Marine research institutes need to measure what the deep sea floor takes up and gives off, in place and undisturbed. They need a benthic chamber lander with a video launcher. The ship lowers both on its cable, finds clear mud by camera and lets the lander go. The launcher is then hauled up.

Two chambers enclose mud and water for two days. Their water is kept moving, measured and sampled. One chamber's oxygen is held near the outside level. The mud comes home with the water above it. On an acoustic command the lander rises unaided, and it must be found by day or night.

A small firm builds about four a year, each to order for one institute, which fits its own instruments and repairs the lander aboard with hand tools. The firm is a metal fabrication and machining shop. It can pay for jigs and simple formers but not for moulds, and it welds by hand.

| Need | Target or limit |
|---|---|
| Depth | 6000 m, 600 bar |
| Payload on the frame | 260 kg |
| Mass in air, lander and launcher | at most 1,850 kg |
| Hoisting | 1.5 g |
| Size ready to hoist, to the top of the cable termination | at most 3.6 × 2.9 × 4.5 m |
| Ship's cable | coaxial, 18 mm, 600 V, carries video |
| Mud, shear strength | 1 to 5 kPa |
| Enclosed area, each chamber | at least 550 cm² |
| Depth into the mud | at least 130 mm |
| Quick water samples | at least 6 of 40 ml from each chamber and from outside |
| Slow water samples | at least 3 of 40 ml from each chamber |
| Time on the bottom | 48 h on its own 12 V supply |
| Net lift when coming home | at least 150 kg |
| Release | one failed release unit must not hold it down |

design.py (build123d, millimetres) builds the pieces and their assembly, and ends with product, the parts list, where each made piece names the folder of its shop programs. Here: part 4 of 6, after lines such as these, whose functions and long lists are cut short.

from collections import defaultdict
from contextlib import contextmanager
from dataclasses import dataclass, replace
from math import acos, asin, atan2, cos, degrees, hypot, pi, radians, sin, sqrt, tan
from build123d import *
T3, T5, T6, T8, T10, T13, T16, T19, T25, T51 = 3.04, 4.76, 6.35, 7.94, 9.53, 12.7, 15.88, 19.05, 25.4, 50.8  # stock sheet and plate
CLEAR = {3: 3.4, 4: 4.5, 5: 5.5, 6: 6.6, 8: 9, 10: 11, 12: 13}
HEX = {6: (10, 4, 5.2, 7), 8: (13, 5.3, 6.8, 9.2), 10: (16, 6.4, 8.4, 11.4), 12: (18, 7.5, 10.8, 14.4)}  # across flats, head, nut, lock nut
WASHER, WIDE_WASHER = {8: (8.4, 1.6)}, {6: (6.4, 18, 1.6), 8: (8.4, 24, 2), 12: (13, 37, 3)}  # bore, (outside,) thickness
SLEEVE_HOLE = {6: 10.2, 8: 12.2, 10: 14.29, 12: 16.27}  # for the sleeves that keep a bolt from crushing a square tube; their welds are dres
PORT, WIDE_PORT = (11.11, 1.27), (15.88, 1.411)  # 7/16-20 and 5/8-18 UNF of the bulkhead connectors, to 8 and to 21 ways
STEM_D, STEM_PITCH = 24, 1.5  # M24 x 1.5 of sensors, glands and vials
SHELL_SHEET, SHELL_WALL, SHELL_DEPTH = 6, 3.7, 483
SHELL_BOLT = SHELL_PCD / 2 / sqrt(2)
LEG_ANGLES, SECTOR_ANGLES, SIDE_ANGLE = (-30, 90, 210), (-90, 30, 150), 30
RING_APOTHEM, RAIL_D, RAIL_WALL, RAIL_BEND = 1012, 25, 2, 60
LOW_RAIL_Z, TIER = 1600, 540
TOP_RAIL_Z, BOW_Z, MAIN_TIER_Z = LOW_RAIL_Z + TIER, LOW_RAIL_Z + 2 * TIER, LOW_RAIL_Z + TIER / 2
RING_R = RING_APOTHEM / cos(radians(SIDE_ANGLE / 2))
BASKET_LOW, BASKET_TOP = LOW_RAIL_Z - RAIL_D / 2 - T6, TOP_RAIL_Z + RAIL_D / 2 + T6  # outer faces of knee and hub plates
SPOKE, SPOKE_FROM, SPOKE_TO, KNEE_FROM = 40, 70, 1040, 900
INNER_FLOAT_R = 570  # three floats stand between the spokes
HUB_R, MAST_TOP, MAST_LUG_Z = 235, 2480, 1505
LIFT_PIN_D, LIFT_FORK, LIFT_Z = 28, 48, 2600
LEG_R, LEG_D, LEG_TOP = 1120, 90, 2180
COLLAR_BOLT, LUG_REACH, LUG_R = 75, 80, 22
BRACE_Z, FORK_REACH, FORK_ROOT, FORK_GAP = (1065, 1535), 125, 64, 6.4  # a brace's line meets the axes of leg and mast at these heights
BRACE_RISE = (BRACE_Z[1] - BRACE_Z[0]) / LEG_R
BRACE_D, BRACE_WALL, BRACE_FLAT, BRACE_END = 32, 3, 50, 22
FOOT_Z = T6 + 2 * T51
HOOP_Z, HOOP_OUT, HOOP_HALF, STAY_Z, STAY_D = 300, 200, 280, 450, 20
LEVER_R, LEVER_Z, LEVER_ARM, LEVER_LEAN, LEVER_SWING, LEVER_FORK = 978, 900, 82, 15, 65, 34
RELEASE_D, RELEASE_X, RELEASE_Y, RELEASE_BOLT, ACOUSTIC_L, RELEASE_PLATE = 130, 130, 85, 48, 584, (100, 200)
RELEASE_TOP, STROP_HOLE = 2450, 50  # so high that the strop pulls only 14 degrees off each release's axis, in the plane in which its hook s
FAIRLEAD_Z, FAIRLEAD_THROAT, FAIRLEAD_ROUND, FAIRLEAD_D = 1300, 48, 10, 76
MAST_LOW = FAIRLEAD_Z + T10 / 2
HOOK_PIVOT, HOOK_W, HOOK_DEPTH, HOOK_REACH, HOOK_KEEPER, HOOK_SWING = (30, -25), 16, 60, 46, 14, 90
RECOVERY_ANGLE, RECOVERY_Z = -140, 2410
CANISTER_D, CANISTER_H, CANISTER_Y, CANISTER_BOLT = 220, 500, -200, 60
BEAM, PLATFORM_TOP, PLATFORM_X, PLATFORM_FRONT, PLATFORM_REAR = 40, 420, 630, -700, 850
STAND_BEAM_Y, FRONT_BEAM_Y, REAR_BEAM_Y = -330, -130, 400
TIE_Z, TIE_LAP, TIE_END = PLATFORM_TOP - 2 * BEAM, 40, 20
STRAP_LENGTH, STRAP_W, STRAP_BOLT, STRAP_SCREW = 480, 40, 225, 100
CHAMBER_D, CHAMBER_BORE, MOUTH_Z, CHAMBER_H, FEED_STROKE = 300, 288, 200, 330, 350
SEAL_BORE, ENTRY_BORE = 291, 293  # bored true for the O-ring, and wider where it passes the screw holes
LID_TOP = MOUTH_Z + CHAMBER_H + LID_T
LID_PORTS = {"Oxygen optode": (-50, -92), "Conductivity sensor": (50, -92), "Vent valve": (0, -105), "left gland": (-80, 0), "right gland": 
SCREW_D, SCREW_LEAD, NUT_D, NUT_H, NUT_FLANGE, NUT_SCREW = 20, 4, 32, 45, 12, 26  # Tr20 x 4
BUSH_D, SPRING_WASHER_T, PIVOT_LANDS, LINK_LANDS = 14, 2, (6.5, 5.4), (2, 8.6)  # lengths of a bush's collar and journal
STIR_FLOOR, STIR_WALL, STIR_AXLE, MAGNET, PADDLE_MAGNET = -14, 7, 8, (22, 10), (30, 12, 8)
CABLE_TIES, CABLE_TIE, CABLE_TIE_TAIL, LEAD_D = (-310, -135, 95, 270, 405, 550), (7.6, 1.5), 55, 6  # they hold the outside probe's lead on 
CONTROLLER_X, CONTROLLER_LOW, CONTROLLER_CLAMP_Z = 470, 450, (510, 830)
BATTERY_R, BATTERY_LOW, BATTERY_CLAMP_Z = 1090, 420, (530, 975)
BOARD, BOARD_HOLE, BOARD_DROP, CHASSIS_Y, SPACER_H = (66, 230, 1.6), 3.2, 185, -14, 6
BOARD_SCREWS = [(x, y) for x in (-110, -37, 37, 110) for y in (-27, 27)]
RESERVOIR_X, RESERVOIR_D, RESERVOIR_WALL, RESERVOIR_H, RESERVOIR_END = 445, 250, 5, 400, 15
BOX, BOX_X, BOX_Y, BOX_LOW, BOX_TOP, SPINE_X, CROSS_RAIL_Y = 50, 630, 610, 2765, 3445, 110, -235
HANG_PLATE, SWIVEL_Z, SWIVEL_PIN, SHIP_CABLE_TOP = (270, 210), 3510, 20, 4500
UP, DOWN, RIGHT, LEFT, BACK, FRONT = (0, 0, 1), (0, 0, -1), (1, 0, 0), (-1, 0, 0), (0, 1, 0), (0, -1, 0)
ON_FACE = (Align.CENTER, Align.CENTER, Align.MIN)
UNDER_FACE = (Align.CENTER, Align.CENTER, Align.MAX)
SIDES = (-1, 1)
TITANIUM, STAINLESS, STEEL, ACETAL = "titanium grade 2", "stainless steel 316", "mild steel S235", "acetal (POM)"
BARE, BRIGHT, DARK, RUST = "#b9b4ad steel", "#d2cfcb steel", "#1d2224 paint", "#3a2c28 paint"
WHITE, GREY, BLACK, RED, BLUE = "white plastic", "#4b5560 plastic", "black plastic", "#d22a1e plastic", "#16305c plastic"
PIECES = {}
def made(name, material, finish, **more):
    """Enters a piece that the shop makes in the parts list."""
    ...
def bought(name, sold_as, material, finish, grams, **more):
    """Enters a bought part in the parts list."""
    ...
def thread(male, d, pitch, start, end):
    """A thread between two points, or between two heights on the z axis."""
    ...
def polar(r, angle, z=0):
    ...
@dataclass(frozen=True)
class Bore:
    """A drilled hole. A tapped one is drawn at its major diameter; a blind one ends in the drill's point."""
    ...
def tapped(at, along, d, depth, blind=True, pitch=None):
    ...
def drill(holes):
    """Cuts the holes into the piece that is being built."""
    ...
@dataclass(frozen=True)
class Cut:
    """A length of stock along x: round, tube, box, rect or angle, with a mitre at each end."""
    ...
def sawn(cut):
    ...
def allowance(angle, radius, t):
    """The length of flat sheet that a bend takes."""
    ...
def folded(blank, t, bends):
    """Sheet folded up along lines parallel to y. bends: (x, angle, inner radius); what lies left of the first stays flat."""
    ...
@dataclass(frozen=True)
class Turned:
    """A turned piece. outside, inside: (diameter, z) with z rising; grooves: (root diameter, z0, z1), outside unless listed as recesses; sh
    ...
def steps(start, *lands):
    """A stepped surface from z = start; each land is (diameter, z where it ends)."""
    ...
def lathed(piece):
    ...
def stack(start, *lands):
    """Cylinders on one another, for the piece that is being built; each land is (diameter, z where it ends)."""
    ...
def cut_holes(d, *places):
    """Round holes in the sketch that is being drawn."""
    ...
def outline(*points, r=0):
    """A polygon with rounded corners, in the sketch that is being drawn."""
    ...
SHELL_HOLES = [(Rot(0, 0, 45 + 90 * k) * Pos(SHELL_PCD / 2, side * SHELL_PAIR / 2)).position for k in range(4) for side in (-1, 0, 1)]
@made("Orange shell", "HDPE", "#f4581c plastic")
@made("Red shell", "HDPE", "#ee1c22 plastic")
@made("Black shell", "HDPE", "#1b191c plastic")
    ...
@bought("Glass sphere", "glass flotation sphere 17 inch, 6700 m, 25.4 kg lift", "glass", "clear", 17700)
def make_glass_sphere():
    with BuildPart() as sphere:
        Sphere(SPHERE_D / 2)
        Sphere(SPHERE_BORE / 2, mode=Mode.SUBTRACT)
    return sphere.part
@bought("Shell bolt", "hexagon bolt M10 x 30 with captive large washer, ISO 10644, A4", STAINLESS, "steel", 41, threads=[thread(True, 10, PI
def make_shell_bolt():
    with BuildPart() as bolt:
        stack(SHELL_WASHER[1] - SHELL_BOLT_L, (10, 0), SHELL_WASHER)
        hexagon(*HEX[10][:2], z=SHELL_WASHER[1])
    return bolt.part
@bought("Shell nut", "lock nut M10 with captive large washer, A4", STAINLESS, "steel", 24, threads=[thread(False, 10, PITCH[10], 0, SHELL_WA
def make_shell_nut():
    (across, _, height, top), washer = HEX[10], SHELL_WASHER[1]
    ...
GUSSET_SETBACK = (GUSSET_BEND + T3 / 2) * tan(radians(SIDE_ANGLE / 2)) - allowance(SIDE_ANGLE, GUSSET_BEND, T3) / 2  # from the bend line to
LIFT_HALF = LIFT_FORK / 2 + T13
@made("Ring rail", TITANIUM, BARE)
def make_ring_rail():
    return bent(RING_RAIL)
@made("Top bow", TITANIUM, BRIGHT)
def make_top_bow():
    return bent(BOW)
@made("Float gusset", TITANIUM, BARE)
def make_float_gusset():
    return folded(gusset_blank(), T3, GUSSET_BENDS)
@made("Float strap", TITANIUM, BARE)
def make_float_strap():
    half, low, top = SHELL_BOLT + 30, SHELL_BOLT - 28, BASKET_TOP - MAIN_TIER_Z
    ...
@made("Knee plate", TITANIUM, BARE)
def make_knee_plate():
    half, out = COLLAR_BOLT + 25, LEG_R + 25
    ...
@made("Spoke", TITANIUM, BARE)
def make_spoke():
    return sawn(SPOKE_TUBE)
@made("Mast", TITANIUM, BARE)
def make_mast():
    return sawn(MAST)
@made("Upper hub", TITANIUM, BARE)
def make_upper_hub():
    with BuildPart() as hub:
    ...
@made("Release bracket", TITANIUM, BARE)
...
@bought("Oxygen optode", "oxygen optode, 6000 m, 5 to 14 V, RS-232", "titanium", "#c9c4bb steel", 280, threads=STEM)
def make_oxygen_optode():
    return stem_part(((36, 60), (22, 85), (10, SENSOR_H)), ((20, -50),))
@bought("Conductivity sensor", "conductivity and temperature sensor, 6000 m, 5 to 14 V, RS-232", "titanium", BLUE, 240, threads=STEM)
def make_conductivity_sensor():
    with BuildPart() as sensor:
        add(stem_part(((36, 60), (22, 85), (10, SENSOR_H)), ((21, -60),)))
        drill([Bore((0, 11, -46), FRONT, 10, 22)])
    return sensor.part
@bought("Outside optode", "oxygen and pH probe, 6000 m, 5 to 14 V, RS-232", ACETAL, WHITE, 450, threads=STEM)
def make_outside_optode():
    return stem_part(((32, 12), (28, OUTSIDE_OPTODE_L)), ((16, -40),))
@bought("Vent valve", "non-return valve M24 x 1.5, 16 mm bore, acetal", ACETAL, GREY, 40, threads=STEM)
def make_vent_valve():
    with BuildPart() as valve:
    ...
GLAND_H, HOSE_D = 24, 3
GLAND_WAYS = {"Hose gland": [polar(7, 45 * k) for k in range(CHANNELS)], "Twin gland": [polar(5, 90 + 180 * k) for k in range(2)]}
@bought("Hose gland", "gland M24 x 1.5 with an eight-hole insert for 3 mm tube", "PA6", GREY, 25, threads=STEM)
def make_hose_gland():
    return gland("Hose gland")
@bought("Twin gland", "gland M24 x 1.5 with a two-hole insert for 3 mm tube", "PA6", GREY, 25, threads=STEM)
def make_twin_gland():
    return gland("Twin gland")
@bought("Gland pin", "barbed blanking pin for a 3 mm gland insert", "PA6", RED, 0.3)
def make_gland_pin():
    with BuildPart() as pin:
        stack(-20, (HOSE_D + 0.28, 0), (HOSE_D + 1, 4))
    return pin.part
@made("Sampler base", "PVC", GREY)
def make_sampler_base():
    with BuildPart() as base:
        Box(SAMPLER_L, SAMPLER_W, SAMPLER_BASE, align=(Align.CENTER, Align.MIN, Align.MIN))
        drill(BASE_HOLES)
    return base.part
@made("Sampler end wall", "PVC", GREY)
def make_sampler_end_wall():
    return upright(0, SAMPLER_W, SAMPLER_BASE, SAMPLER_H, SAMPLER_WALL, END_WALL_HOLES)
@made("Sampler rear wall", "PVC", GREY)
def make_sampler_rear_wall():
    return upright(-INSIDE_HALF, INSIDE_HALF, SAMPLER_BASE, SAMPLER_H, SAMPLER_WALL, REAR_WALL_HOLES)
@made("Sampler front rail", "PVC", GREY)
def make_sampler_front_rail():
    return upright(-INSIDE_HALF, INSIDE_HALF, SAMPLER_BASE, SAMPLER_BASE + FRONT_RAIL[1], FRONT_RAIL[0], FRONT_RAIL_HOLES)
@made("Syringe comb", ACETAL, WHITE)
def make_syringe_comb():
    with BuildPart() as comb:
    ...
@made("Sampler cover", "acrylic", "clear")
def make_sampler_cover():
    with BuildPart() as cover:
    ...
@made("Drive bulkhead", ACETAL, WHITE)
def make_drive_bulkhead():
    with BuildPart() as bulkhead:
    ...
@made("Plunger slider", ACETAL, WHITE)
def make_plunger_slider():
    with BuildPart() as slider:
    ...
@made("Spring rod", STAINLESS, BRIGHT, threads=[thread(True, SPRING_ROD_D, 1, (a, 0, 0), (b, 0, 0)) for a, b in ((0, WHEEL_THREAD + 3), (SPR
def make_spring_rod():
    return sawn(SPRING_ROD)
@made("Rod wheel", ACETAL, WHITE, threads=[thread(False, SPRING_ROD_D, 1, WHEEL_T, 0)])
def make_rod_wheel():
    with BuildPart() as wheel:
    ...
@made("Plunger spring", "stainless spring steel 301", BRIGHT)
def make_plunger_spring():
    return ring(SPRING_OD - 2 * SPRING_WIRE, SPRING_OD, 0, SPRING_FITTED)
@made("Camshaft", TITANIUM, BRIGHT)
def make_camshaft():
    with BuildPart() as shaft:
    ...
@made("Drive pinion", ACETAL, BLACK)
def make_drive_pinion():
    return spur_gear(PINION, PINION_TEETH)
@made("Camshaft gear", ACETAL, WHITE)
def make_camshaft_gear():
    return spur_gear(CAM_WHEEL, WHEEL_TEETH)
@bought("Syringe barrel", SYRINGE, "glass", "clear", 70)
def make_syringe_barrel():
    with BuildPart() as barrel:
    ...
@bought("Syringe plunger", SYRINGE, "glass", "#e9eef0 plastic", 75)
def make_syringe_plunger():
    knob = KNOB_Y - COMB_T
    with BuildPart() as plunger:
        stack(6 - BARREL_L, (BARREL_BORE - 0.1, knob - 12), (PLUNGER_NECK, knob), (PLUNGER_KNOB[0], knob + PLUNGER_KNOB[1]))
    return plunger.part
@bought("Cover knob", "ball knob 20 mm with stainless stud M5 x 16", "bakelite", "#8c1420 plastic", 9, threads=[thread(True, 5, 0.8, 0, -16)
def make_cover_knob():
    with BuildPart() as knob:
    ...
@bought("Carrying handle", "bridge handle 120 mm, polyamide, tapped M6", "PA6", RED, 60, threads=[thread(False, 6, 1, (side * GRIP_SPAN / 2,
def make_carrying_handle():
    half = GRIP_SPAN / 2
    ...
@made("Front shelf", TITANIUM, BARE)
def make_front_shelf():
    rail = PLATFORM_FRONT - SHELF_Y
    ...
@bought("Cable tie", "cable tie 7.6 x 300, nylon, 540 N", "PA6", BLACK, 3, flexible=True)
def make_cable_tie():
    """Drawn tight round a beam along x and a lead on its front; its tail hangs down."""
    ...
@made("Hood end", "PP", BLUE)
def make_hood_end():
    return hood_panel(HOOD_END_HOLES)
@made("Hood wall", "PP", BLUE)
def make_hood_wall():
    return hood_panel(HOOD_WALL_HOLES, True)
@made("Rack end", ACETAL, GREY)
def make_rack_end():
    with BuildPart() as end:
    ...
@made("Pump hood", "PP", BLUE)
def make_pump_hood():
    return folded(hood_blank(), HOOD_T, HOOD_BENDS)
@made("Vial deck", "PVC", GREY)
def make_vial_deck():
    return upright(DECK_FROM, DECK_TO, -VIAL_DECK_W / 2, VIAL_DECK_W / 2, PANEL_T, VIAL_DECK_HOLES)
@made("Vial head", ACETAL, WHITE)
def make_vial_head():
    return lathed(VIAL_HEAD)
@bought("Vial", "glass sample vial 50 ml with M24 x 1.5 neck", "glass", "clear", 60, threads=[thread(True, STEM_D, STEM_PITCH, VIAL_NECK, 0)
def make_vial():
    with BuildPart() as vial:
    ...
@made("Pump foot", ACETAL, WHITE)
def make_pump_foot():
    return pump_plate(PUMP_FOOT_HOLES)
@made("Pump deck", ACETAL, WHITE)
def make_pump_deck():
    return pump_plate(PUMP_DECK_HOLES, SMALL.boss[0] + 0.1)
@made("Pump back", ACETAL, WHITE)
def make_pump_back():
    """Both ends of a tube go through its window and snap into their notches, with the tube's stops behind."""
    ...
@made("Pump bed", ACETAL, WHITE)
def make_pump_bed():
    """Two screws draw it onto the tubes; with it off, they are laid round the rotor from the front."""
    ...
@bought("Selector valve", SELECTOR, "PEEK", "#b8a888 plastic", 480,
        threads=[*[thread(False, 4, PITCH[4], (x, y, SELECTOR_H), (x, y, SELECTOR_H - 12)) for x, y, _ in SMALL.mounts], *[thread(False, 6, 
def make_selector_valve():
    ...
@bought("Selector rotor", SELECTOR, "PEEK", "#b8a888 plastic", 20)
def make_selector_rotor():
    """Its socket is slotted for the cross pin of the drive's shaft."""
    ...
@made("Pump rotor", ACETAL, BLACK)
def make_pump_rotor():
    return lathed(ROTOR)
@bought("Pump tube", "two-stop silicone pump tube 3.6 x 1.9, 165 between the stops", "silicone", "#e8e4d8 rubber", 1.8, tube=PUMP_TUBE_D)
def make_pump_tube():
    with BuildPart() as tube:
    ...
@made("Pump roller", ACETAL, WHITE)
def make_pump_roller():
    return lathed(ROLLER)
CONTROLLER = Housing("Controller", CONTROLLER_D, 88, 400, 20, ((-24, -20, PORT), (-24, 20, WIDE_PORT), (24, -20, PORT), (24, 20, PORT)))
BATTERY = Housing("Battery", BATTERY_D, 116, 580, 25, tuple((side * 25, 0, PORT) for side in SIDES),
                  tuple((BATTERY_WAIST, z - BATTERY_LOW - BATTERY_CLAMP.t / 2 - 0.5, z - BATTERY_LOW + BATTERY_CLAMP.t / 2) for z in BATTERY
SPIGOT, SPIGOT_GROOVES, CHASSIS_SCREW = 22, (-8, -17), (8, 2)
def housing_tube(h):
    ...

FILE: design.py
def housing_cap(h, ports=(), more=()):
    holes = (*[Bore((x, y, h.cap), DOWN, CLEAR[5], h.cap) for x, y, _ in h.screws], *more,
             *[hole for x, y, (d, pitch) in ports for hole in (Bore((x, y, h.cap), DOWN, round(d - pitch, 1), h.cap + SPIGOT), tapped((x, y, h.cap), DOWN, d, CONNECTOR_STEM + 2, False, pitch))])
    return Turned(steps(-SPIGOT, (h.bore - 0.1, 0), (h.d, h.cap)), grooves=tuple((h.bore - 4.8, z, z + 4) for z in SPIGOT_GROOVES), holes=holes, edge=1)


CONTROLLER_HEAD = housing_cap(CONTROLLER, CONTROLLER.ports, tuple(tapped((side * CHASSIS_SCREW[0], CHASSIS_SCREW[1], -SPIGOT), UP, 4, 9) for side in SIDES))
RELIEF_AT = (0, -32)
BATTERY_HEAD = housing_cap(BATTERY, (*BATTERY.ports, (*RELIEF_AT, PORT)))
CHASSIS_L, CHASSIS_NECK, CHASSIS_TAB = BOARD_DROP + BOARD[1] / 2 + 5, 50, 20
CHASSIS_BENDS = [(-2 * T3 + allowance(90, T3, T3) / 2, 90, T3)]
CHASSIS_HOLES = tuple(tapped((x - BOARD_DROP, y, T3), DOWN, 3, T3, False) for x, y in BOARD_SCREWS)


@made("Controller tube", TITANIUM, "#8d8a86 steel")
def make_controller_tube():
    return lathed(housing_tube(CONTROLLER))


@made("Controller foot cap", TITANIUM, BARE)
def make_controller_foot_cap():
    return lathed(housing_cap(CONTROLLER))


@made("Controller head cap", TITANIUM, BRIGHT)
def make_controller_head_cap():
    return lathed(CONTROLLER_HEAD)


@made("Battery tube", TITANIUM, "#8d8a86 steel")
def make_battery_tube():
    return lathed(housing_tube(BATTERY))


@made("Battery foot cap", TITANIUM, BARE)
def make_battery_foot_cap():
    return lathed(housing_cap(BATTERY))


@made("Battery head cap", TITANIUM, BRIGHT)
def make_battery_head_cap():
    return lathed(BATTERY_HEAD)


def chassis_blank():
    tab = -2 * T3 + allowance(90, T3, T3)  # where the tab that is screwed to the cap begins
    half, neck = BOARD[0] / 2 + 1, 15
    with BuildSketch() as blank:
        outline((-CHASSIS_L, -half), (-CHASSIS_NECK, -half), (-CHASSIS_NECK + 20, -neck), (tab + CHASSIS_TAB, -neck), (tab + CHASSIS_TAB, neck), (-CHASSIS_NECK + 20, neck), (-CHASSIS_NECK, half), (-CHASSIS_L, half), r=2)
        cut_holes(CLEAR[4], *[(tab + CHASSIS_SCREW[1] - CHASSIS_Y - 2 * T3, side * CHASSIS_SCREW[0]) for side in SIDES])
    return blank.sketch


@made("Board chassis", "aluminium 5052-H32", "aluminium")
def make_board_chassis():
    with BuildPart() as chassis:
        add(folded(chassis_blank(), T3, CHASSIS_BENDS))
        drill(CHASSIS_HOLES)
    return chassis.part


@made("Controller board", "FR4", "green plastic")
def make_controller_board():
    with BuildPart() as board:
        with BuildSketch():
            RectangleRounded(BOARD[1], BOARD[0], 2)
            cut_holes(BOARD_HOLE, *BOARD_SCREWS)
        extrude(amount=BOARD[2])
    return board.part


@bought("Board spacer", "spacer sleeve 6 x 3.2 x 6, nylon", "PA6", WHITE, 1)
def make_board_spacer():
    return ring(BOARD_HOLE, 6, 0, SPACER_H)


PACK_TOP = BATTERY.length - SPIGOT - 45


@bought("Battery pack", "NiMH battery pack 12 V 60 Ah with 10 A fuse and thermistor, in foam sleeve", "cells", BLUE, 11500)
def make_battery_pack():
    with BuildPart() as pack:
        stack(SPIGOT, (BATTERY.bore - 3, BATTERY.length - SPIGOT))
        with Locations((0, 0, PACK_TOP)):
            Cylinder(BATTERY.bore / 2 - 14, BATTERY.length, align=ON_FACE, mode=Mode.SUBTRACT)  # well for the leads
    return pack.part


@bought("Relief valve", "pressure relief valve 7/16-20 UNF with its O-ring, opens outward at 0.7 bar, 600 bar outside", "titanium", BRIGHT, 20, threads=[thread(True, *PORT, 0, -12)])
def make_relief_valve():
    """Lets the cells' gas out of the battery tube."""
    with BuildPart() as valve:
        with BuildSketch():
            RegularPolygon(8, 6, major_radius=False)
        extrude(amount=6)
        stack(-12, (PORT[0], 0), (13, 10))
    return valve.part


RESERVOIR_TUBE = Cut("tube", RESERVOIR_D, RESERVOIR_WALL, RESERVOIR_H)
RESERVOIR_FEET = tuple(tapped((i * STRAP_SCREW, k * STRAP_SCREW, 0), UP, 6, RESERVOIR_END, False) for i in SIDES for k in SIDES)
RESERVOIR_PORTS = ((0, 0), (75, 0), (-75, 0))
RESERVOIR_TOP_HOLES = tuple(tapped((x, y, RESERVOIR_END), DOWN, STEM_D, RESERVOIR_END, False, STEM_PITCH) for x, y in RESERVOIR_PORTS)
MEMBRANE_L = 330


@made("Reservoir tube", "acrylic", "clear")
def make_reservoir_tube():
    return sawn(RESERVOIR_TUBE)


@made("Reservoir base", "acrylic", "clear")
def make_reservoir_base():
    with BuildPart() as base:
        with BuildSketch():
            RectangleRounded(RESERVOIR_D + 10, RESERVOIR_D + 10, 25)
        extrude(amount=RESERVOIR_END)
        drill(RESERVOIR_FEET)
    return base.part


@made("Reservoir top", "acrylic", "clear")
def make_reservoir_top():
    with BuildPart() as top:
        stack(0, (RESERVOIR_D + 10, RESERVOIR_END))
        drill(RESERVOIR_TOP_HOLES)
    return top.part


@bought("Membrane cartridge", "silicone membrane gas exchanger cartridge M24 x 1.5", "silicone", WHITE, 180, threads=STEM)
def make_membrane_cartridge():
    return stem_part(((34, 8), (24, GLAND_H)), ((21, -MEMBRANE_L),))


# ---------------------------------------------------------------- bought instruments
def instrument(start, *lands, holes=()):
    """The outside of a round pressure-proof unit."""
    with BuildPart() as unit:
        stack(start, *lands)
        chamfer(unit.edges().group_by(Axis.Z)[0] + unit.edges().group_by(Axis.Z)[-1], 1)
        drill(holes)
    return unit.part


ELECTRIC_L = BOX_TOP - T3 - (LIFT_Z - LIFT_PIN_D / 2) - HOOK_DEPTH
ACOUSTIC, ELECTRIC = "acoustic release, 6000 m, 2500 kg, own cells, motor-driven hook", "electric deep-sea release, 24 V 1 A, 2500 kg, motor-driven hook"
RELEASE_PLUG = (0, -RELEASE_D / 2 - 30, 500)


def release_threads(length):
    return [thread(False, 12, 1.75, (0, side * RELEASE_BOLT, length), (0, side * RELEASE_BOLT, length - 26)) for side in SIDES]


def release_body(length, transducer):
    """z = 0 is its lower cap, under which the hook swings in a fork."""
    y, z = HOOK_PIVOT
    with BuildPart() as body:
        stack(0, (RELEASE_D, 30), (RELEASE_D - 6, length - 30), (RELEASE_D, length))
        if transducer:
            stack(length, (60, length + 70))
        else:
            with Locations(Plane(RELEASE_PLUG, z_dir=BACK)):
                Cylinder(9, 40, align=ON_FACE)
        with Locations(*[(side * (HOOK_W / 2 + 5.2), y, 0) for side in SIDES]):
            Box(10, 30, 15 - z, align=UNDER_FACE)
        with Locations(Plane((0, y, z), z_dir=RIGHT)):
            Cylinder(6, HOOK_W + 10)
        with Locations((0, HOOK_KEEPER / 2 - HOOK_REACH, 0)):
            Box(HOOK_W, HOOK_KEEPER, HOOK_DEPTH - 0.2, align=UNDER_FACE)  # the keeper that closes the hook's mouth
        drill([Bore((0, side * RELEASE_BOLT, length), DOWN, 12, 26) for side in SIDES])
    return body.part


@bought("Acoustic release", ACOUSTIC, "titanium", BARE, 12200, threads=release_threads(ACOUSTIC_L))
def make_acoustic_release():
    return release_body(ACOUSTIC_L, True)


@bought("Electric release", ELECTRIC, "stainless steel 316", "#a98a78 steel", 21000, threads=release_threads(ELECTRIC_L))
def make_electric_release():
    return release_body(ELECTRIC_L, False)

@bought("Ballast hook", ACOUSTIC, "titanium", BRIGHT, 300)
@bought("Launcher hook", ELECTRIC, "stainless steel 316", BRIGHT, 300)
def make_release_hook():
    y, z = HOOK_PIVOT
    with BuildPart() as hook:
        with BuildSketch(Plane.YZ):
            outline((y + 14, z), (y - 14, z), (y - 14, -HOOK_DEPTH), (-HOOK_REACH, -HOOK_DEPTH), (-HOOK_REACH, -HOOK_DEPTH - 12), (y, -HOOK_DEPTH - 22), (y + 14, -HOOK_DEPTH - 8))
            with Locations(HOOK_PIVOT):
                Circle(14)
                Circle(6.1, mode=Mode.SUBTRACT)
        extrude(amount=HOOK_W / 2, both=True)
    return hook.part


@bought("Recovery canister", "pop-up buoy with recovery line in its canister, freed by a pull pin in its base", "PP", "#dc1a14 plastic", 9000,
        threads=[thread(False, 8, 1.25, (side * CANISTER_BOLT, 0, 0), (side * CANISTER_BOLT, 0, 18)) for side in SIDES])
def make_recovery_canister():
    return instrument(0, (CANISTER_D, CANISTER_H - 30), (CANISTER_D - 12, CANISTER_H), holes=[Bore((side * CANISTER_BOLT, 0, 0), UP, 8, 18) for side in SIDES])


TELEMETRY_HALF = 560


@bought("Telemetry tube", "video and data telemetry for coaxial ship's cable, 6000 m", "titanium", BRIGHT, 19000)
@bought("Power tube", "subsea power supply, 600 V from the ship's cable to 24 V 10 A, 6000 m", "titanium", "#c7b48c steel", 21000)
def make_launcher_housing():
    return instrument(-TELEMETRY_HALF, (22, 40 - TELEMETRY_HALF), (114, 90 - TELEMETRY_HALF), (108, 96 - TELEMETRY_HALF), (114, TELEMETRY_HALF - 96), (108, TELEMETRY_HALF - 90), (114, TELEMETRY_HALF - 40), (22, TELEMETRY_HALF))


CAMERA_WINDOW, CAMERA_TOP, LAMP_WINDOW, LAMP_TOP, ALTIMETER_HALF = -130, 130, -80, 90, 300


@bought("Camera", "deep-sea colour video camera, 6000 m, 24 V 5 W", "titanium", BRIGHT, 3400)
def make_camera():
    return instrument(CAMERA_WINDOW, (76, -124), (108, -100), (100, CAMERA_TOP - 40), (22, CAMERA_TOP))


@bought("Lamp", "deep-sea LED lamp, 6000 m, 24 V 60 W", "titanium", BRIGHT, 1300)
def make_lamp():
    return instrument(LAMP_WINDOW, (70, -76), (92, -45), (80, LAMP_TOP - 40), (22, LAMP_TOP))


@bought("Altimeter", "acoustic transponder and altimeter, 6000 m, 24 V 5 W", ACETAL, WHITE, 4200)
def make_altimeter():
    return instrument(50 - ALTIMETER_HALF, (80, ALTIMETER_HALF - 50))


@bought("Altimeter guard", "acoustic transponder and altimeter, 6000 m, 24 V 5 W", "rubber", "#c8203c rubber", 200)
def make_altimeter_guard():
    return instrument(ALTIMETER_HALF - 50, (80, ALTIMETER_HALF), (22, ALTIMETER_HALF + 30))


@bought("Radio beacon", "VHF recovery beacon, 7300 m, own cells", "titanium", BARE, 1700)
def make_radio_beacon():
    return instrument(-120, (48, 370), (22, 420), (8, 800))


@bought("Strobe", "xenon recovery flasher, 7300 m, own cells", "titanium", BARE, 1700)
def make_strobe():
    return instrument(-120, (48, 330), (38, 400))


FLAG, FLAG_TOP, POLE_D = (230, 320), 1120, 14


@bought("Flag pole", "marker flag on a glass-fibre pole", "glass fibre", WHITE, 500)
def make_flag_pole():
    return instrument(-60, (48, 60), (POLE_D, FLAG_TOP))


@bought("Flag", "marker flag on a glass-fibre pole", "fabric", "#f5c928 plastic", 40)
def make_flag():
    w, h = FLAG
    with BuildPart() as flag:
        with BuildSketch():
            with BuildLine():
                Spline((POLE_D / 2, 0), (0.3 * w, 14), (0.55 * w, -12), (0.8 * w, 12), (w, -4))
                offset(amount=1, side=Side.LEFT)
            make_face()
        extrude(amount=-h)
        with BuildSketch(Plane.XZ):
            outline((0, 0), (0.6 * w, -0.22 * h), (w, -0.5 * h), (0.9 * w, -0.75 * h), (w, -h), (0, -h))
        extrude(amount=40, both=True, mode=Mode.INTERSECT)
        add(ring(POLE_D, POLE_D + 4, -h, 0))
    return flag.part


STILL_TOP = 85  # of the plug for the lead by which the camera fires the flash


@bought("Still camera", "self-contained deep-sea time-lapse camera, 6000 m", "titanium", "#2a2c30 plastic", 1500)
@bought("Flash", "self-contained deep-sea flash, 6000 m", "titanium", "#4a4644 plastic", 1500)
def make_still_camera():
    return instrument(-130, (50, -126), (70, -100), (60, 50), (20, STILL_TOP))


@bought("Pressure logger", "self-contained pressure and temperature logger, 6000 m", ACETAL, "#3a5a8c plastic", 500)
def make_pressure_logger():
    return instrument(-40, (40, 190))


OXYGEN_PUMP_L = 290


@bought("Oxygen pump", "magnetically coupled centrifugal pump 51 x 290, 10 to 17 V 0.3 A, 6000 m", "titanium", BARE, 1530)
def make_oxygen_pump():
    return instrument(-OXYGEN_PUMP_L / 2, (20, 30 - OXYGEN_PUMP_L / 2), (51, OXYGEN_PUMP_L / 2 - 20), (14, OXYGEN_PUMP_L / 2))


TERMINATION_TOP, SWIVEL_GAP, SWIVEL_HALF, SWIVEL_CHEEK, SWIVEL_LEAD = 460, 20, 24, 44, (0, -39, 150)
SWIVEL = "slip-ring swivel with fork, screw pin and cable termination, 3000 kg"


@bought("Cable swivel", SWIVEL, STAINLESS, "#a07c62 steel", 8800, threads=[thread(False, SWIVEL_PIN, 2.5, (-SWIVEL_GAP / 2, 0, 0), (-SWIVEL_HALF, 0, 0))])
def make_cable_swivel():
    """Its pin lies along x, in the bow of the shackle."""
    with BuildPart() as swivel:
        with BuildSketch(Plane.YZ):
            SlotCenterPoint((0, SWIVEL_CHEEK / 2), (0, 0), SWIVEL_CHEEK)
            cut_holes(SWIVEL_PIN, (0, 0))
        extrude(amount=SWIVEL_HALF, both=True)
        Box(SWIVEL_GAP, 2 * SWIVEL_CHEEK, 2 * SWIVEL_CHEEK, mode=Mode.SUBTRACT)
        stack(40, (78, 185), (46, 215), (84, 260))
        with Locations((0, 0, 260)):
            Cone(42, 14, TERMINATION_TOP - 260, align=ON_FACE)
    return swivel.part


@bought("Swivel pin", SWIVEL, STAINLESS, "steel", 175, threads=[thread(True, SWIVEL_PIN, 2.5, -SWIVEL_HALF, -SWIVEL_GAP / 2)])
def make_swivel_pin():
    return screw_pin(SWIVEL_PIN, SWIVEL_HALF)


# ---------------------------------------------------------------- standard fasteners, all A4; screws in metal without lock nut or spring washer get thread locker
SOCKET = {3: (5.5, 2.5), 4: (7, 3), 5: (8.5, 4), 6: (10, 5), 8: (13, 6), 10: (16, 8)}  # head, key
SOLD_AS = {"Grooved pin": "grooved pin ISO 8740", "Wide washer": "large washer ISO 7093", "Spring washer": "spring lock washer DIN 127 B"}
STANDARD = {"Bolt": "ISO4017", "Screw": "ISO4762", "Sunk screw": "ISO10642", "Set screw": "ISO4026", "Lock nut": "ISO7040", "Washer": "ISO7089", "Dowel": "ISO2338", "O-ring": "ORING"}


def hexagon(across, height, mode=Mode.ADD, z=0):
    with BuildSketch(Plane.XY.offset(z)) as face:
        RegularPolygon(across / 2, 6, major_radius=False)
    extrude(face.sketch, amount=height, mode=mode)


def make_standard_part(name):
    kind, _, size = name.rpartition(" ")
    d, length = ([float(n) for n in size.lstrip("M").split("x")] + [0])[:2]
    if kind == "O-ring":
        return make_o_ring(d, length)
    with BuildPart() as part:
        if kind == "Bolt":
            hexagon(*HEX[d][:2])
            stack(0, (d, -length))
        elif kind == "Screw":
            stack(d, (SOCKET[d][0], 0), (d, -length))
            hexagon(SOCKET[d][1], -0.55 * d, Mode.SUBTRACT, d)
        elif kind == "Sunk screw":
            Cone(d / 2, 1.12 * d, 0.62 * d, align=UNDER_FACE)
            stack(0, (d, -length))
            hexagon(0.65 * d, -0.45 * d, Mode.SUBTRACT)
        elif kind == "Set screw":
            stack(0, (d, -length))
            hexagon(d / 2, -0.45 * length, Mode.SUBTRACT)
        elif kind == "Lock nut":
            hexagon(HEX[d][0], HEX[d][2])
            stack(HEX[d][2], (0.92 * HEX[d][0], HEX[d][3]))
            Cylinder(d / 2, HEX[d][3], align=ON_FACE, mode=Mode.SUBTRACT)
        elif kind == "Washer":
            add(ring(WASHER[d][0], 2 * d, 0, WASHER[d][1]))
        elif kind == "Wide washer":
            add(ring(*WIDE_WASHER[d][:2], 0, WIDE_WASHER[d][2]))
        elif kind == "Spring washer":
            add(ring(d + 0.1, 1.85 * d, 0, SPRING_WASHER_T))
        else:
            stack(0, (d + 0.06 * (kind == "Grooved pin"), length))  # its ridges bite into the hole
    return part.part


# ---------------------------------------------------------------- where each copy goes, in the order of assembly
PLACES, BODIES, SITES, ORDERS = defaultdict(list), defaultdict(list, ballast=[]), [(Location(), "frame")], [[]]
JOINS, JOINTS, STOPS, LOOPS, COUPLES, FOLLOWERS, SPRINGS, DRIVES, CABLES, DIGS, TOOLS = ([] for _ in range(11))
MARKS = {}  # ends of leads: body, point, the way that the lead leaves and how far it runs straight


@contextmanager
def site(place=Location(), body=None):
    """What is put inside stands in this frame, on this body."""
    SITES.append((SITES[-1][0] * place, body or SITES[-1][1]))
    yield
    SITES.pop()


def point(p):
    return [round(v, 3) for v in (SITES[-1][0] * Pos(Vector(p))).position]


def way_of(v):
    return [round(n, 5) for n in (SITES[-1][0] * Pos(Vector(v))).position - SITES[-1][0].position]


def add_step(names, way, travel):
    if isinstance(way, list) and len(way) == 1:
        way, travel = Vector(way[0]).normalized(), round(Vector(way[0]).length, 1)
    moves = {"path": [way_of(move) for move in way]} if isinstance(way, list) else {"from": way_of(way), "travel": travel} if way else {}
    ORDERS[-1].append({"put": list(names), **moves})


@contextmanager
def group(name, way=UP, travel=300):
    """Built aside, then brought in as one."""
    ORDERS.append([])
    yield
    built = ORDERS.pop()
    label = f"{name} {sum(len(places) for places in PLACES.values())}"
    built[0] = {"put": built[0]["put"]} if "put" in built[0] else built[0]
    ORDERS[-1].append({"group": label, "steps": built})
    add_step(["@" + label], way, travel)


def copy(name, place=Location(), body=None, **joins):
    PLACES[name].append(SITES[-1][0] * Location(place) if isinstance(place, Plane) else SITES[-1][0] * place)
    label = f"{name}-{len(PLACES[name])}"
    BODIES[body or SITES[-1][1]].append(label)
    JOINS.extend([label, other, how] for how, others in joins.items() for other in ([others] if isinstance(others, str) else others))
    return label


def put(name, place=Location(), way=UP, travel=100, body=None, **joins):
    label = copy(name, place, body, **joins)
    add_step([label], way, travel)
    return label


def put_all(name, places, way=UP, travel=100, body=None, **joins):
    labels = [copy(name, place, body, **joins) for place in places]
    add_step(labels, way, travel)
    return labels


def facing(at, z, x=None):
    return Location(Plane(Vector(at), x_dir=x, z_dir=z))


def lying(a, b):
    """The place of stock that runs from a to b in the xz plane."""
    return facing(a, FRONT, Vector(b) - Vector(a))


def fasten(name, spots, way, nut=None, body=None, nut_from=None, then=()):
    """Screws whose heads bear at the spots and face that way. nut: the thickness that a lock nut draws tight; nut_from: its way in, if it is held in place first;
    then: the rest of the way out, for both."""
    d, length = (int(n) for n in name.rpartition("M")[2].split("x"))
    nuts = [facing(Vector(spot) - Vector(way) * nut, -Vector(way)) for spot in spots] if nut else []
    if nut_from:
        put_all(f"Lock nut M{d}", nuts, nut_from, 60, body)
    put_all(name, [facing(spot, way) for spot in spots], [Vector(way) * (length + 5), *then], body=body)
    if nut and not nut_from:
        put_all(f"Lock nut M{d}", nuts, [Vector(way) * (nut - length - 5), *then], body=body)


def weld_sleeves(kind, tube, holes):
    """One sleeve into each of these holes of a square tube that is in place."""
    name, _, n = tube.rpartition("-")
    with site(SITES[-1][0].inverse() * PLACES[name][int(n) - 1]):
        for hole in holes:
            bolt = next(bolt for bolt, d in SLEEVE_HOLE.items() if d == hole.d)
            put(f"{kind} sleeve M{bolt}", Location(Plane(hole.at, x_dir=hole.along, z_dir=RIGHT)), -Vector(hole.along), hole.depth + 2, weld=tube)


def joint(name, kind, on, at, axis, span=None, moves=None, **more):
    JOINTS.append({"name": name, "type": kind, "on": on, "moves": moves or name, "at": point(at), "axis": way_of(axis), **({"range": list(span)} if span else {}), **more})


def mark(name, at, way, straight=0, body=None):
    MARKS[name] = (body or SITES[-1][1], point(at), way_of(way), straight)


def on_body(spot):
    return spot if len(tuple(spot)) == 2 else (SITES[-1][1], spot)


def wire(d, finish, *spots):
    """A lead through these spots: points of the present site, (body, point), or the names of marks."""
    route = []
    for k, spot in enumerate(spots):
        if isinstance(spot, str):
            body, at, way, straight = MARKS[spot]
            ends = [at, [round(a + straight * w, 3) for a, w in zip(at, way)]][:1 + bool(straight)]
            route += [[body, end, [-v if k else v for v in way]] for end in ends[::-1 if k else 1]]
        else:
            body, at = on_body(spot)
            route.append([body, point(at)])
    for k, spot in enumerate(route):
        if len(spot) == 2:
            here = Vector(spot[1])
            legs = [here - Vector(route[k - 1][1])] * (k > 0) + ([Vector(route[k + 1][1]) - here] if k + 1 < len(route) else [])
            spot.append([round(v, 4) for v in sum((leg.normalized() for leg in legs), Vector()).normalized()])
    CABLES.append({"d": d, "finish": finish, "through": route})


def clamp_up(name, clamp, units, levels=(0,), round_about=None, way=None, then=()):
    """A saddle and its cap about the z axis at each level. units() puts in what is held; way: of the saddle, if not from +y."""
    for z in levels:
        put(f"{name} saddle", Pos(0, 0, z) * Rot(180, 0, 0), way or [(0, clamp.depth, 0), *then])
    if clamp.mounts:
        fasten(f"Bolt M{clamp.bolt}x{clamp.screw_length(clamp.backing)}", [(x, -clamp.depth - clamp.backing, z) for x in clamp.mounts for z in levels], FRONT)
    held = units() + ([round_about] if round_about else [])
    for z in levels:
        put(f"{name} clamp", Pos(0, 0, z), [(0, clamp.depth, 0), *then], clamp=held)
    if clamp.washer:
        put_all(f"Wide washer M{clamp.bolt}", [facing((x, clamp.depth, z), BACK) for x in clamp.bolts for z in levels], BACK, 20)
    fasten(f"Screw M{clamp.bolt}x{clamp.screw_length(clamp.grip)}", [(x, clamp.depth + clamp.washer, z) for x in clamp.bolts for z in levels], BACK, then=then)


def weld_fork(end, toward, tube):
    """Two lugs about one end of a brace, on the tube that stands that way."""
    put_all("Brace lug", [facing(Vector(end) + Vector(0, y, 0), BACK, toward) for y in (-FORK_GAP / 2 - T6, FORK_GAP / 2)], -Vector(toward), weld=tube)


def build_basket():
    """Rings, spokes, mast and gussets, welded as one."""
    mast = put("Mast", facing((0, 0, MAST_LOW), RIGHT, UP), None)
    hubs = [put("Lower hub", Pos(0, 0, BASKET_LOW), DOWN, 300, weld=mast), put("Upper hub", Pos(0, 0, BASKET_TOP - T6), UP, 350, weld=mast)]
    put("Fairlead", Pos(0, RELEASE_Y, FAIRLEAD_Z), DOWN, 40, weld=put("Fairlead plate", Pos(0, 0, MAST_LOW - T10), DOWN, weld=mast))
    with site(Rot(0, 0, RECOVERY_ANGLE)):
        put("Recovery lug", facing((LUG_REACH, T13 / 2, RECOVERY_Z), FRONT, LEFT), RIGHT, weld=mast)
    put("Release bracket", Pos(0, 0, RELEASE_TOP - T13), weld=mast)
    cap = put("Tube cap", Pos(0, 0, MAST_TOP), weld=mast)
    put_all("Lifting lug", [facing((x, 0, LIFT_Z), RIGHT, DOWN) for x in (-LIFT_HALF, LIFT_FORK / 2)], weld=cap)
    for angle in LEG_ANGLES:
        with site(Rot(0, 0, angle)):
            weld_fork(BRACE_ENDS[1], LEFT, mast)
    with site(Rot(0, 0, SECTOR_ANGLES[0])):
        put("Hanger lug", facing((LUG_REACH, T6 / 2, MAST_LUG_Z), FRONT, LEFT), RIGHT, weld=mast)
    rails, spokes = {}, {}
    for z, hub, out, face in ((LOW_RAIL_Z, hubs[0], -1, BASKET_LOW), (TOP_RAIL_Z, hubs[1], 1, BASKET_TOP)):
        for angle in LEG_ANGLES:
            with site(Rot(0, 0, angle)):
                spokes[z, angle] = put("Spoke", Pos(SPOKE_FROM, 0, face + out * SPOKE / 2), (0, 0, out) if out > 0 else RIGHT, weld=hub)
                knee = put("Knee plate", Pos(0, 0, face - T6 * (out > 0)), (0, 0, -out), weld=spokes[z, angle])
                rails[z, angle] = put("Ring rail", Rot(0, 0, -SIDE_ANGLE) * Pos(0, 0, z), (0, 0, -out), weld=knee)
                put("Float strap", facing((INNER_FLOAT_R, out * T3 / 2, MAIN_TIER_Z), (0, -out, 0), RIGHT), BACK, weld=spokes[z, angle])
        JOINS.extend([rails[z, LEG_ANGLES[k]], rails[z, LEG_ANGLES[k - 1]], "weld"] for k in range(3))

    def rail_at(z, angle):
        return rails[z, LEG_ANGLES[int((angle - LEG_ANGLES[0] + 1.5 * SIDE_ANGLE) % 360 // 120)]]

    def gusset(angle, z, up, onto):
        with site(Rot(0, 0, angle)):
            corner = Rot(0, SIDE_ANGLE / 2, 0) * Pos(-GUSSET_SETBACK, 0, -T3 / 2)
            put("Float gusset", facing((RING_R, 0, z + up * RAIL_D / 2), LEFT, (0, -up, 0)) * corner, RIGHT, 60, weld=onto)

    for angle in range(0, 360, SIDE_ANGLE):
        gusset(angle, LOW_RAIL_Z, 1, rail_at(LOW_RAIL_Z, angle))
        gusset(angle, TOP_RAIL_Z, -1, rail_at(TOP_RAIL_Z, angle))
    bows = {}
    for sector in SECTOR_ANGLES:
        bows[sector] = put("Top bow", Rot(0, 0, sector) * Pos(0, 0, TOP_RAIL_Z), weld=[rail_at(TOP_RAIL_Z, sector + side * 38) for side in SIDES])
        for angle in (sector - SIDE_ANGLE, sector, sector + SIDE_ANGLE):
            gusset(angle, TOP_RAIL_Z, 1, rail_at(TOP_RAIL_Z, angle))
            gusset(angle, BOW_Z, -1, bows[sector])
    return bows


def hang_float(colour="Orange", closing=1):
    """One float on the plates whose outer face is z = 0. Two bolts of its own keep its shell shut while it is handled; closing: which hole of a pair they take."""
    spots = [Vector(SHELL_HOLES[k + 1 + closing]) for k in (0, 6)]
    with group("float", UP, SHELL_DEPTH / 2 + 20):
        put(f"{colour} shell", Pos(0, 0, SHELL_WALL) * Rot(180, 0, 0))
        put("Glass sphere", Pos(0, 0, SHELL_WALL), UP, 230)
        put(f"{colour} shell", Pos(0, 0, SHELL_WALL), UP, 230)
        put_all("Shell bolt", [Pos(spot.X, spot.Y, 2 * SHELL_WALL) for spot in spots], UP, 35)
        put_all("Shell nut", [facing(spot, DOWN) for spot in spots], DOWN, 25)
    spots = [Vector(i * SHELL_BOLT, k * SHELL_BOLT) for i in SIDES for k in SIDES]
    put_all("Lock nut M10", [facing(spot - Vector(0, 0, T3), DOWN) for spot in spots], DOWN, 170)
    for row in (spots[::2], spots[1::2]):
        put_all("Shell bolt", [Pos(spot.X, spot.Y, 2 * SHELL_WALL) for spot in row], UP, 60)


def hang_floats():
    colours = {(0, 255): "Black", (0, 285): "Black", (1, 255): "Red", (1, 15): "Red"}
    for angle in LEG_ANGLES:
        with site(Rot(0, 0, angle) * facing((INNER_FLOAT_R, T3 / 2, MAIN_TIER_Z), BACK, RIGHT)):
            hang_float(closing=-1)
    top_tier = [(sector + side * SIDE_ANGLE // 2) % 360 for sector in SECTOR_ANGLES for side in SIDES]
    for tier, angles in enumerate((range(SIDE_ANGLE // 2, 360, SIDE_ANGLE), top_tier)):
        for angle in angles:
            with site(Rot(0, 0, angle) * facing((RING_APOTHEM + T3 / 2, 0, MAIN_TIER_Z + tier * TIER), RIGHT, BACK)):
                hang_float(colours.get((tier, angle), "Orange"))


def fit_leg(angle):
    with site(Rot(0, 0, angle)):
        with group("leg", RIGHT, 500):
            leg = put("Leg", facing((LEG_R, 0, LEG_LOW), BACK, UP))
            put_all("Leg collar", [Pos(LEG_R, 0, BASKET_LOW - 2 * T6)], UP, 650, weld=leg)
            put("Leg collar", Pos(LEG_R, 0, BASKET_TOP), weld=leg)
            put("Leg collar", Pos(LEG_R, 0, TIE_Z - T6), DOWN, 250, weld=leg)
            hoop = put("Guard hoop", Pos(LEG_R, 0, HOOP_Z), DOWN, 250, weld=leg)
            put("Leg cone", Pos(LEG_R, 0, LEG_TOP), weld=leg)
            foot = put("Foot", Pos(0, 0, FOOT_Z), DOWN, weld=leg)
            for side in SIDES:
                turn = Pos(LEG_R, 0, LEG_LOW) * Rot(0, 0, 180 + side * RIB_ANGLE)
                put("Foot rib", turn * facing((LEG_D / 2, T6 / 2, 0), FRONT, RIGHT), UP, 100, weld=[leg, foot])
            put("Hoop stay", lying(*STAY_ENDS), (1, 0, 1), weld=[leg, hoop])
            put("Leg handle", Pos(LEG_R, 0, 0), RIGHT, weld=leg)
            weld_fork(BRACE_ENDS[0], RIGHT, leg)
            put_all("Lever lug", [facing((LEVER_R, side * (LEVER_FORK / 2 + T6), LEVER_Z), (0, -side, 0), RIGHT) for side in SIDES], LEFT, weld=leg)
            if angle == LEG_ANGLES[2]:
                put("Battery stand", facing((BATTERY_R, LEG_D / 2 + T6, 0), FRONT, RIGHT), BACK, weld=leg)
        fasten("Bolt M12x30", [(LEG_R, side * COLLAR_BOLT, BASKET_TOP + T6) for side in SIDES], UP, 2 * T6)
        put_all("Collar shim", [Pos(LEG_R, side * COLLAR_BOLT, BASKET_LOW - T6) for side in SIDES], RIGHT, 90)
        fasten("Bolt M12x40", [(LEG_R, side * COLLAR_BOLT, BASKET_LOW - 2 * T6) for side in SIDES], DOWN, 3 * T6)
    return leg


def fit_brace():
    """It comes up between the lugs of both forks, and each bolt is in double shear on its plain shank."""
    cheek, drop = FORK_GAP / 2 + T6, Vector(BRACE_RISE, 0, 1) * -55
    put("Brace", lying(*BRACE_ENDS) * Pos(-BRACE_END, 0, 0), [drop, (0, -50, 0), Vector(90, 0, 0) - drop, (0, -40, 0), (200, 0, 0)])
    for (x, _, z), past_leg in zip(BRACE_ENDS, ([], [(LEG_R, 0, 0)])):
        put("Brace bolt", facing((x, -cheek, z), FRONT), [(0, -BRACE_BOLT_L - LEG_D / 2, 0), *past_leg])
        put("Wide washer M12", facing((x, cheek, z), BACK), [(0, LEG_D / 2, 0), *past_leg])
        put("Lock nut M12", facing((x, cheek + WIDE_WASHER[12][2], z), BACK), [(0, LEG_D / 2, 0), *past_leg])


def bolt_hanger(end):
    fasten("Bolt M12x30", [(end[0], -T6 / 2 - 2 * BRACE_WALL, end[2])], FRONT, T6 + 2 * BRACE_WALL)


def fit_platform():
    z, feet = PLATFORM_TOP - BEAM / 2, []
    with group("platform", [(0, -100, 0), (0, 0, -24), (0, -2000, 0)]):
        sides = put_all("Side beam", [facing((side * PLATFORM_X, PLATFORM_FRONT - BEAM / 2, z), UP, BACK) for side in SIDES])
        beams = {y: put(name, Pos(-BEAM_HALF, y, z), weld=sides) for name, y in (
            ("Front beam", PLATFORM_FRONT), ("Stand beam", STAND_BEAM_Y), ("Module beam", FRONT_BEAM_Y), ("Module beam", REAR_BEAM_Y), ("Module beam", PLATFORM_REAR))}
        for y, holes in ((PLATFORM_FRONT, SHELF_SLEEVES), (FRONT_BEAM_Y, SILL_SLEEVES), (REAR_BEAM_Y, SILL_SLEEVES + STRAP_SLEEVES), (PLATFORM_REAR, STRAP_SLEEVES + PUMP_SLEEVES)):
            weld_sleeves("Platform", beams[y], holes)
        for side, beam in zip(SIDES, sides):
            foot, corner = Vector(side * TIE_FOOT.X, TIE_FOOT.Y, z - BEAM), Vector(side * PLATFORM_X, PLATFORM_FRONT, z - BEAM)
            for end, heading, onto in ((foot, foot - corner, [beam, beams[PLATFORM_FRONT]]), (Vector(side * COLLAR_BOLT, LEG_R, z - BEAM), BACK, beams[PLATFORM_REAR])):
                weld_sleeves("Platform", put("Leg tie", facing(end, UP, heading) * Pos(-TIE_LAP - TIE_SPAN, 0, 0), DOWN, weld=onto), LEG_TIE.holes)
                feet.append(end + Vector(0, 0, BEAM / 2))
        put_all("Controller stand", [facing((side * CONTROLLER_X, STAND_BEAM_Y - BEAM / 2, 0), FRONT, RIGHT) for side in SIDES], FRONT, weld=beams[STAND_BEAM_Y])
        put("Hanger lug", facing((-T6 / 2, STAND_BEAM_Y, HANGER_ENDS[0][2]), RIGHT, DOWN), weld=beams[STAND_BEAM_Y])
        ORDERS[-1].append({"put": [copy("Cable tie", Pos(x, PLATFORM_FRONT, z), tie=beams[PLATFORM_FRONT]) for x in CABLE_TIES], "in_place": "tied"})
        equip_platform()
        with site(Rot(0, 0, SECTOR_ANGLES[0])):
            put("Platform hanger", Pos(0, -T6 / 2 - BRACE_WALL, 0) * lying(*HANGER_ENDS) * Pos(-BRACE_END, 0, 0), FRONT)
            bolt_hanger(HANGER_ENDS[0])
    for foot in feet:
        fasten("Bolt M12x65", [foot], UP, BEAM + T6, nut_from=(-foot.X, -foot.Y, 0))
    with site(Rot(0, 0, SECTOR_ANGLES[0])):
        bolt_hanger(HANGER_ENDS[1])
    for angle in LEG_ANGLES:
        with site(Rot(0, 0, angle)):
            fit_brace()


def hang_release(name, hook, axis, length, way):
    """A release whose top is at z = 0."""
    with site(Pos(0, 0, -length)):
        parts = [copy(name), copy(hook, body=axis)]
        add_step(parts, way, length + 100)
        joint(axis, "hinge", SITES[-1][1], (0, *HOOK_PIVOT), RIGHT, (0, HOOK_SWING))
        mark(axis, RELEASE_PLUG, FRONT)
    # The unit's motor only draws a latch and the load swings the hook; the rating is what that latch holds, 2500 kg at 30 mm from the pivot
    DRIVES.append({"joint": axis, "by": parts, "rated": 750, "peak": 1500, "speed": 30, "brake": True})
    return parts


def build_drive(d, name, rotor, stirrer=False):
    """Motor, shaft, bearing and seal in their pressure can. Gives the two parts of the motor, the output shaft and the can."""
    size = d.name
    motor = [copy(f"{size} gear motor"), copy(f"{size} motor shaft", body=rotor)]
    add_step(motor, None, 0)
    put(f"{size} motor plate", way=DOWN, travel=30)
    fasten(f"Sunk screw M{d.motor_face[2]}x{2 * d.plate}", [(x, y, d.top + 0.15) for x, y, _ in d.motor_screws], DOWN)
    if stirrer:
        with group("magnet carrier", DOWN, 30):
            shaft = put("Magnet carrier", body=rotor)
            put("Drive magnet", way=DOWN, travel=20, body=rotor, glue=shaft)
    else:
        put(f"{size} bearing spacer", way=DOWN, travel=30)
        with group("output shaft", DOWN, 30):
            shaft = put(f"{size} output shaft", body=rotor)
            if d.collar:  # face to face: the sea's thrust and the screw's go from the collar through a cone and its cup into the spacer or the nose
                for z, way in ((d.seat, DOWN), (d.seat + d.bearing[2], UP)):
                    place = facing((0, 0, z), -Vector(way))
                    add_step([copy(f"{size} bearing inner ring", place, rotor, press=shaft), copy(f"{size} bearing outer ring", place)], way, 70)
            else:
                add_step([copy(f"{size} bearing inner ring", body=rotor), copy(f"{size} bearing outer ring")], UP, 45)
                put(f"{size} circlip", Pos(0, 0, d.seat + d.bearing[2] + 0.05), UP, 25, rotor, clamp=shaft)
    put("Grooved pin {}x{}".format(*d.motor_pin), facing((0, -d.motor_pin[1] / 2, d.pin_z), BACK), BACK, 30, rotor, press=shaft)
    with group("nose", DOWN, 100):
        holder = put("Stirrer nose" if stirrer else f"{size} drive nose")
        put(f"Dowel {d.dowel[0]}x10", Pos(d.dowel[1], 0, d.top - 6), UP, 15, press=holder)
        put_all(f"O-ring {round(d.land[0] - 1.6 * d.cord)}x{d.cord}", [Pos(0, 0, z + d.groove_w / 2) for z in d.groove_z], UP, 50)
    if not stirrer:
        put(f"{size} back-up ring", way=DOWN, travel=45)
        put(f"{size} shaft seal", way=DOWN, travel=45, press=holder)
    housing = put(f"{size} drive can", travel=d.can_top)
    put("Drive connector", Pos(0, 0, d.can_top), UP, 30)
    fasten("Screw M4x12", [(side * LEAD_SCREW, 0, d.can_top + LEAD_FLANGE[2]) for side in SIDES], UP)
    mark(name, (0, 0, d.can_top + CONNECTOR_H), UP, 3)
    tail, plug = d.face + d.motor[2] + ENCODER_H, d.can_top - LEAD_PLUG
    for k, colour in enumerate(("black", "red", "grey")):  # the motor's two leads and its sensor's, whose slack lies coiled under the lid
        mark("pin", polar(3, 120 * k, plug), DOWN)
        mark("terminal", polar(d.motor[0] / 3, 120 * k + 300, tail), UP)
        coil = [polar(d.can_bore / 2 - 4, 120 * k + 60 * n, plug + (tail - plug) * (n + 2) / 9) for n in range(1, 5)]
        wire(1.2, f"{colour} plastic", "pin", *coil, "terminal")
    return motor, shaft, housing


def screw_down(d):
    fasten(f"Screw M{d.mount[1]}x{25 if d is LARGE else 16}", [(x, y, d.flange[1]) for x, y, _ in d.mounts], UP)


def screw_drive(name):
    """A large drive, from above onto a deck at z = 0. Gives the two parts of its motor."""
    rotor = f"{name} screw"
    with group(f"{name} drive", UP, 100):
        motor, *_ = build_drive(LARGE, name, rotor)
    screw_down(LARGE)
    joint(rotor, "hinge", SITES[-1][1], (0, 0, 0), UP)
    return motor


def pin_screw(screw, rotor):
    put("Grooved pin 5x20", facing((-SCREW_D / 2, 0, LARGE.pin[1]), RIGHT), LEFT, 30, rotor, press=screw)


def fit_gland(name, kind, at, blank=False, make_up=False):
    """blank: a pin shuts its second way. make_up: its first keeps a short open tube, through which water replaces what is drawn off."""
    fitting, ways = put(kind, Pos(at), UP, 70), [Vector(at) + Vector(way) for way in GLAND_WAYS[kind]]
    for k, way in enumerate(ways):
        mark(f"{name}.{k}", way, UP, GLAND_H + 6)
    if blank:
        put("Gland pin", Pos(ways[1] + Vector(0, 0, GLAND_H)), UP, 30, press=fitting)
    if make_up:
        wire(HOSE_D, HOSE, f"{name}.0", *[ways[0] + Vector(0, y, z) for y, z in ((3, 42), (16, 52), (30, 42), (32, 14))])

def build_chamber(n):
    """Tube, lid, stirrer and sensors."""
    lid = put("Chamber lid")
    put(f"O-ring {SEAL_BORE - 7}x4", Pos(0, 0, LID_RING_Z + 2.5), DOWN, 30)
    put(f"O-ring {STIR_BOSS}x2", Pos(0, 0, STIR_RING_Z), UP, 20)
    with site(Pos(0, 0, LID_TOP)):
        with group("stirrer", UP, 80):
            motor, *_ = build_drive(SMALL, f"stirrer {n}", f"stirrer {n}", True)
        screw_down(SMALL)
        with site(body=f"stirrer {n}"), group("paddle", DOWN, 60):
            hub = put("Paddle hub")
            put("Paddle magnet", travel=20, press=hub, magnet=f"Drive magnet-{n}")  # they couple across the nose's floor and don't touch
            put("Set screw M4x8", facing((0, PADDLE_MAGNET[0] / 2 + 8.04, PADDLE_SET_Z), BACK), BACK, 15)
            for angle in (0, 180):
                put("Paddle arm", Rot(0, 0, angle) * Pos(PADDLE_R - PADDLE_THREAD, 0, PADDLE_ARM_Z), polar(1, angle), 30)
        put("Paddle circlip", Pos(0, 0, STIR_CLIP - 0.85), DOWN, 20)
        joint(f"stirrer {n}", "hinge", SITES[-1][1], (0, 0, 0), UP)
        DRIVES.append({"joint": f"stirrer {n}", "by": motor, "rated": 0.1, "peak": 0.15, "speed": 36})  # the magnets slip above this
        for name, (x, y) in LID_PORTS.items():
            if name in PIECES:
                put(name, Pos(x, y, 0), UP, 70)
                mark(f"{name} {n}", (x, y, SENSOR_H), UP)
            elif name == ("left gland", "right gland")[n - 1]:
                fit_gland(f"{name} {n}", "Hose gland", (x, y, 0))
            else:  # what flows in enters at the back, far from the glands that draw
                fit_gland(f"{name} {n}", "Twin gland", (x, y, 0), n == 1, name == "inlet gland")
    tube = put("Chamber tube", way=DOWN, travel=120)
    for angle in TUBE_SCREW_ANGLES:
        fasten("Screw M6x20", [polar(CHAMBER_D / 2, angle, CHAMBER_TOP - 11)], polar(1, angle))
    return lid, tube


def pivot(at, side, lands, body=None, through_sheet=False):
    """Washer and screw that clamp a pivot bush: locked by a spring washer, or by a nut behind thin sheet."""
    out, top = Vector(side, 0, 0), Vector(at) + Vector(side * sum(lands), 0, 0)
    put("Washer M8", facing(top, out), out, 20, body)
    top += out * WASHER[8][1]
    if through_sheet:
        fasten("Screw M8x30", [top], out, WASHER[8][1] + sum(lands) + T5, body)
    else:
        put("Spring washer M8", facing(top, out), out, 20, body)
        fasten("Screw M8x25", [top + out * SPRING_WASHER_T], out, body=body)
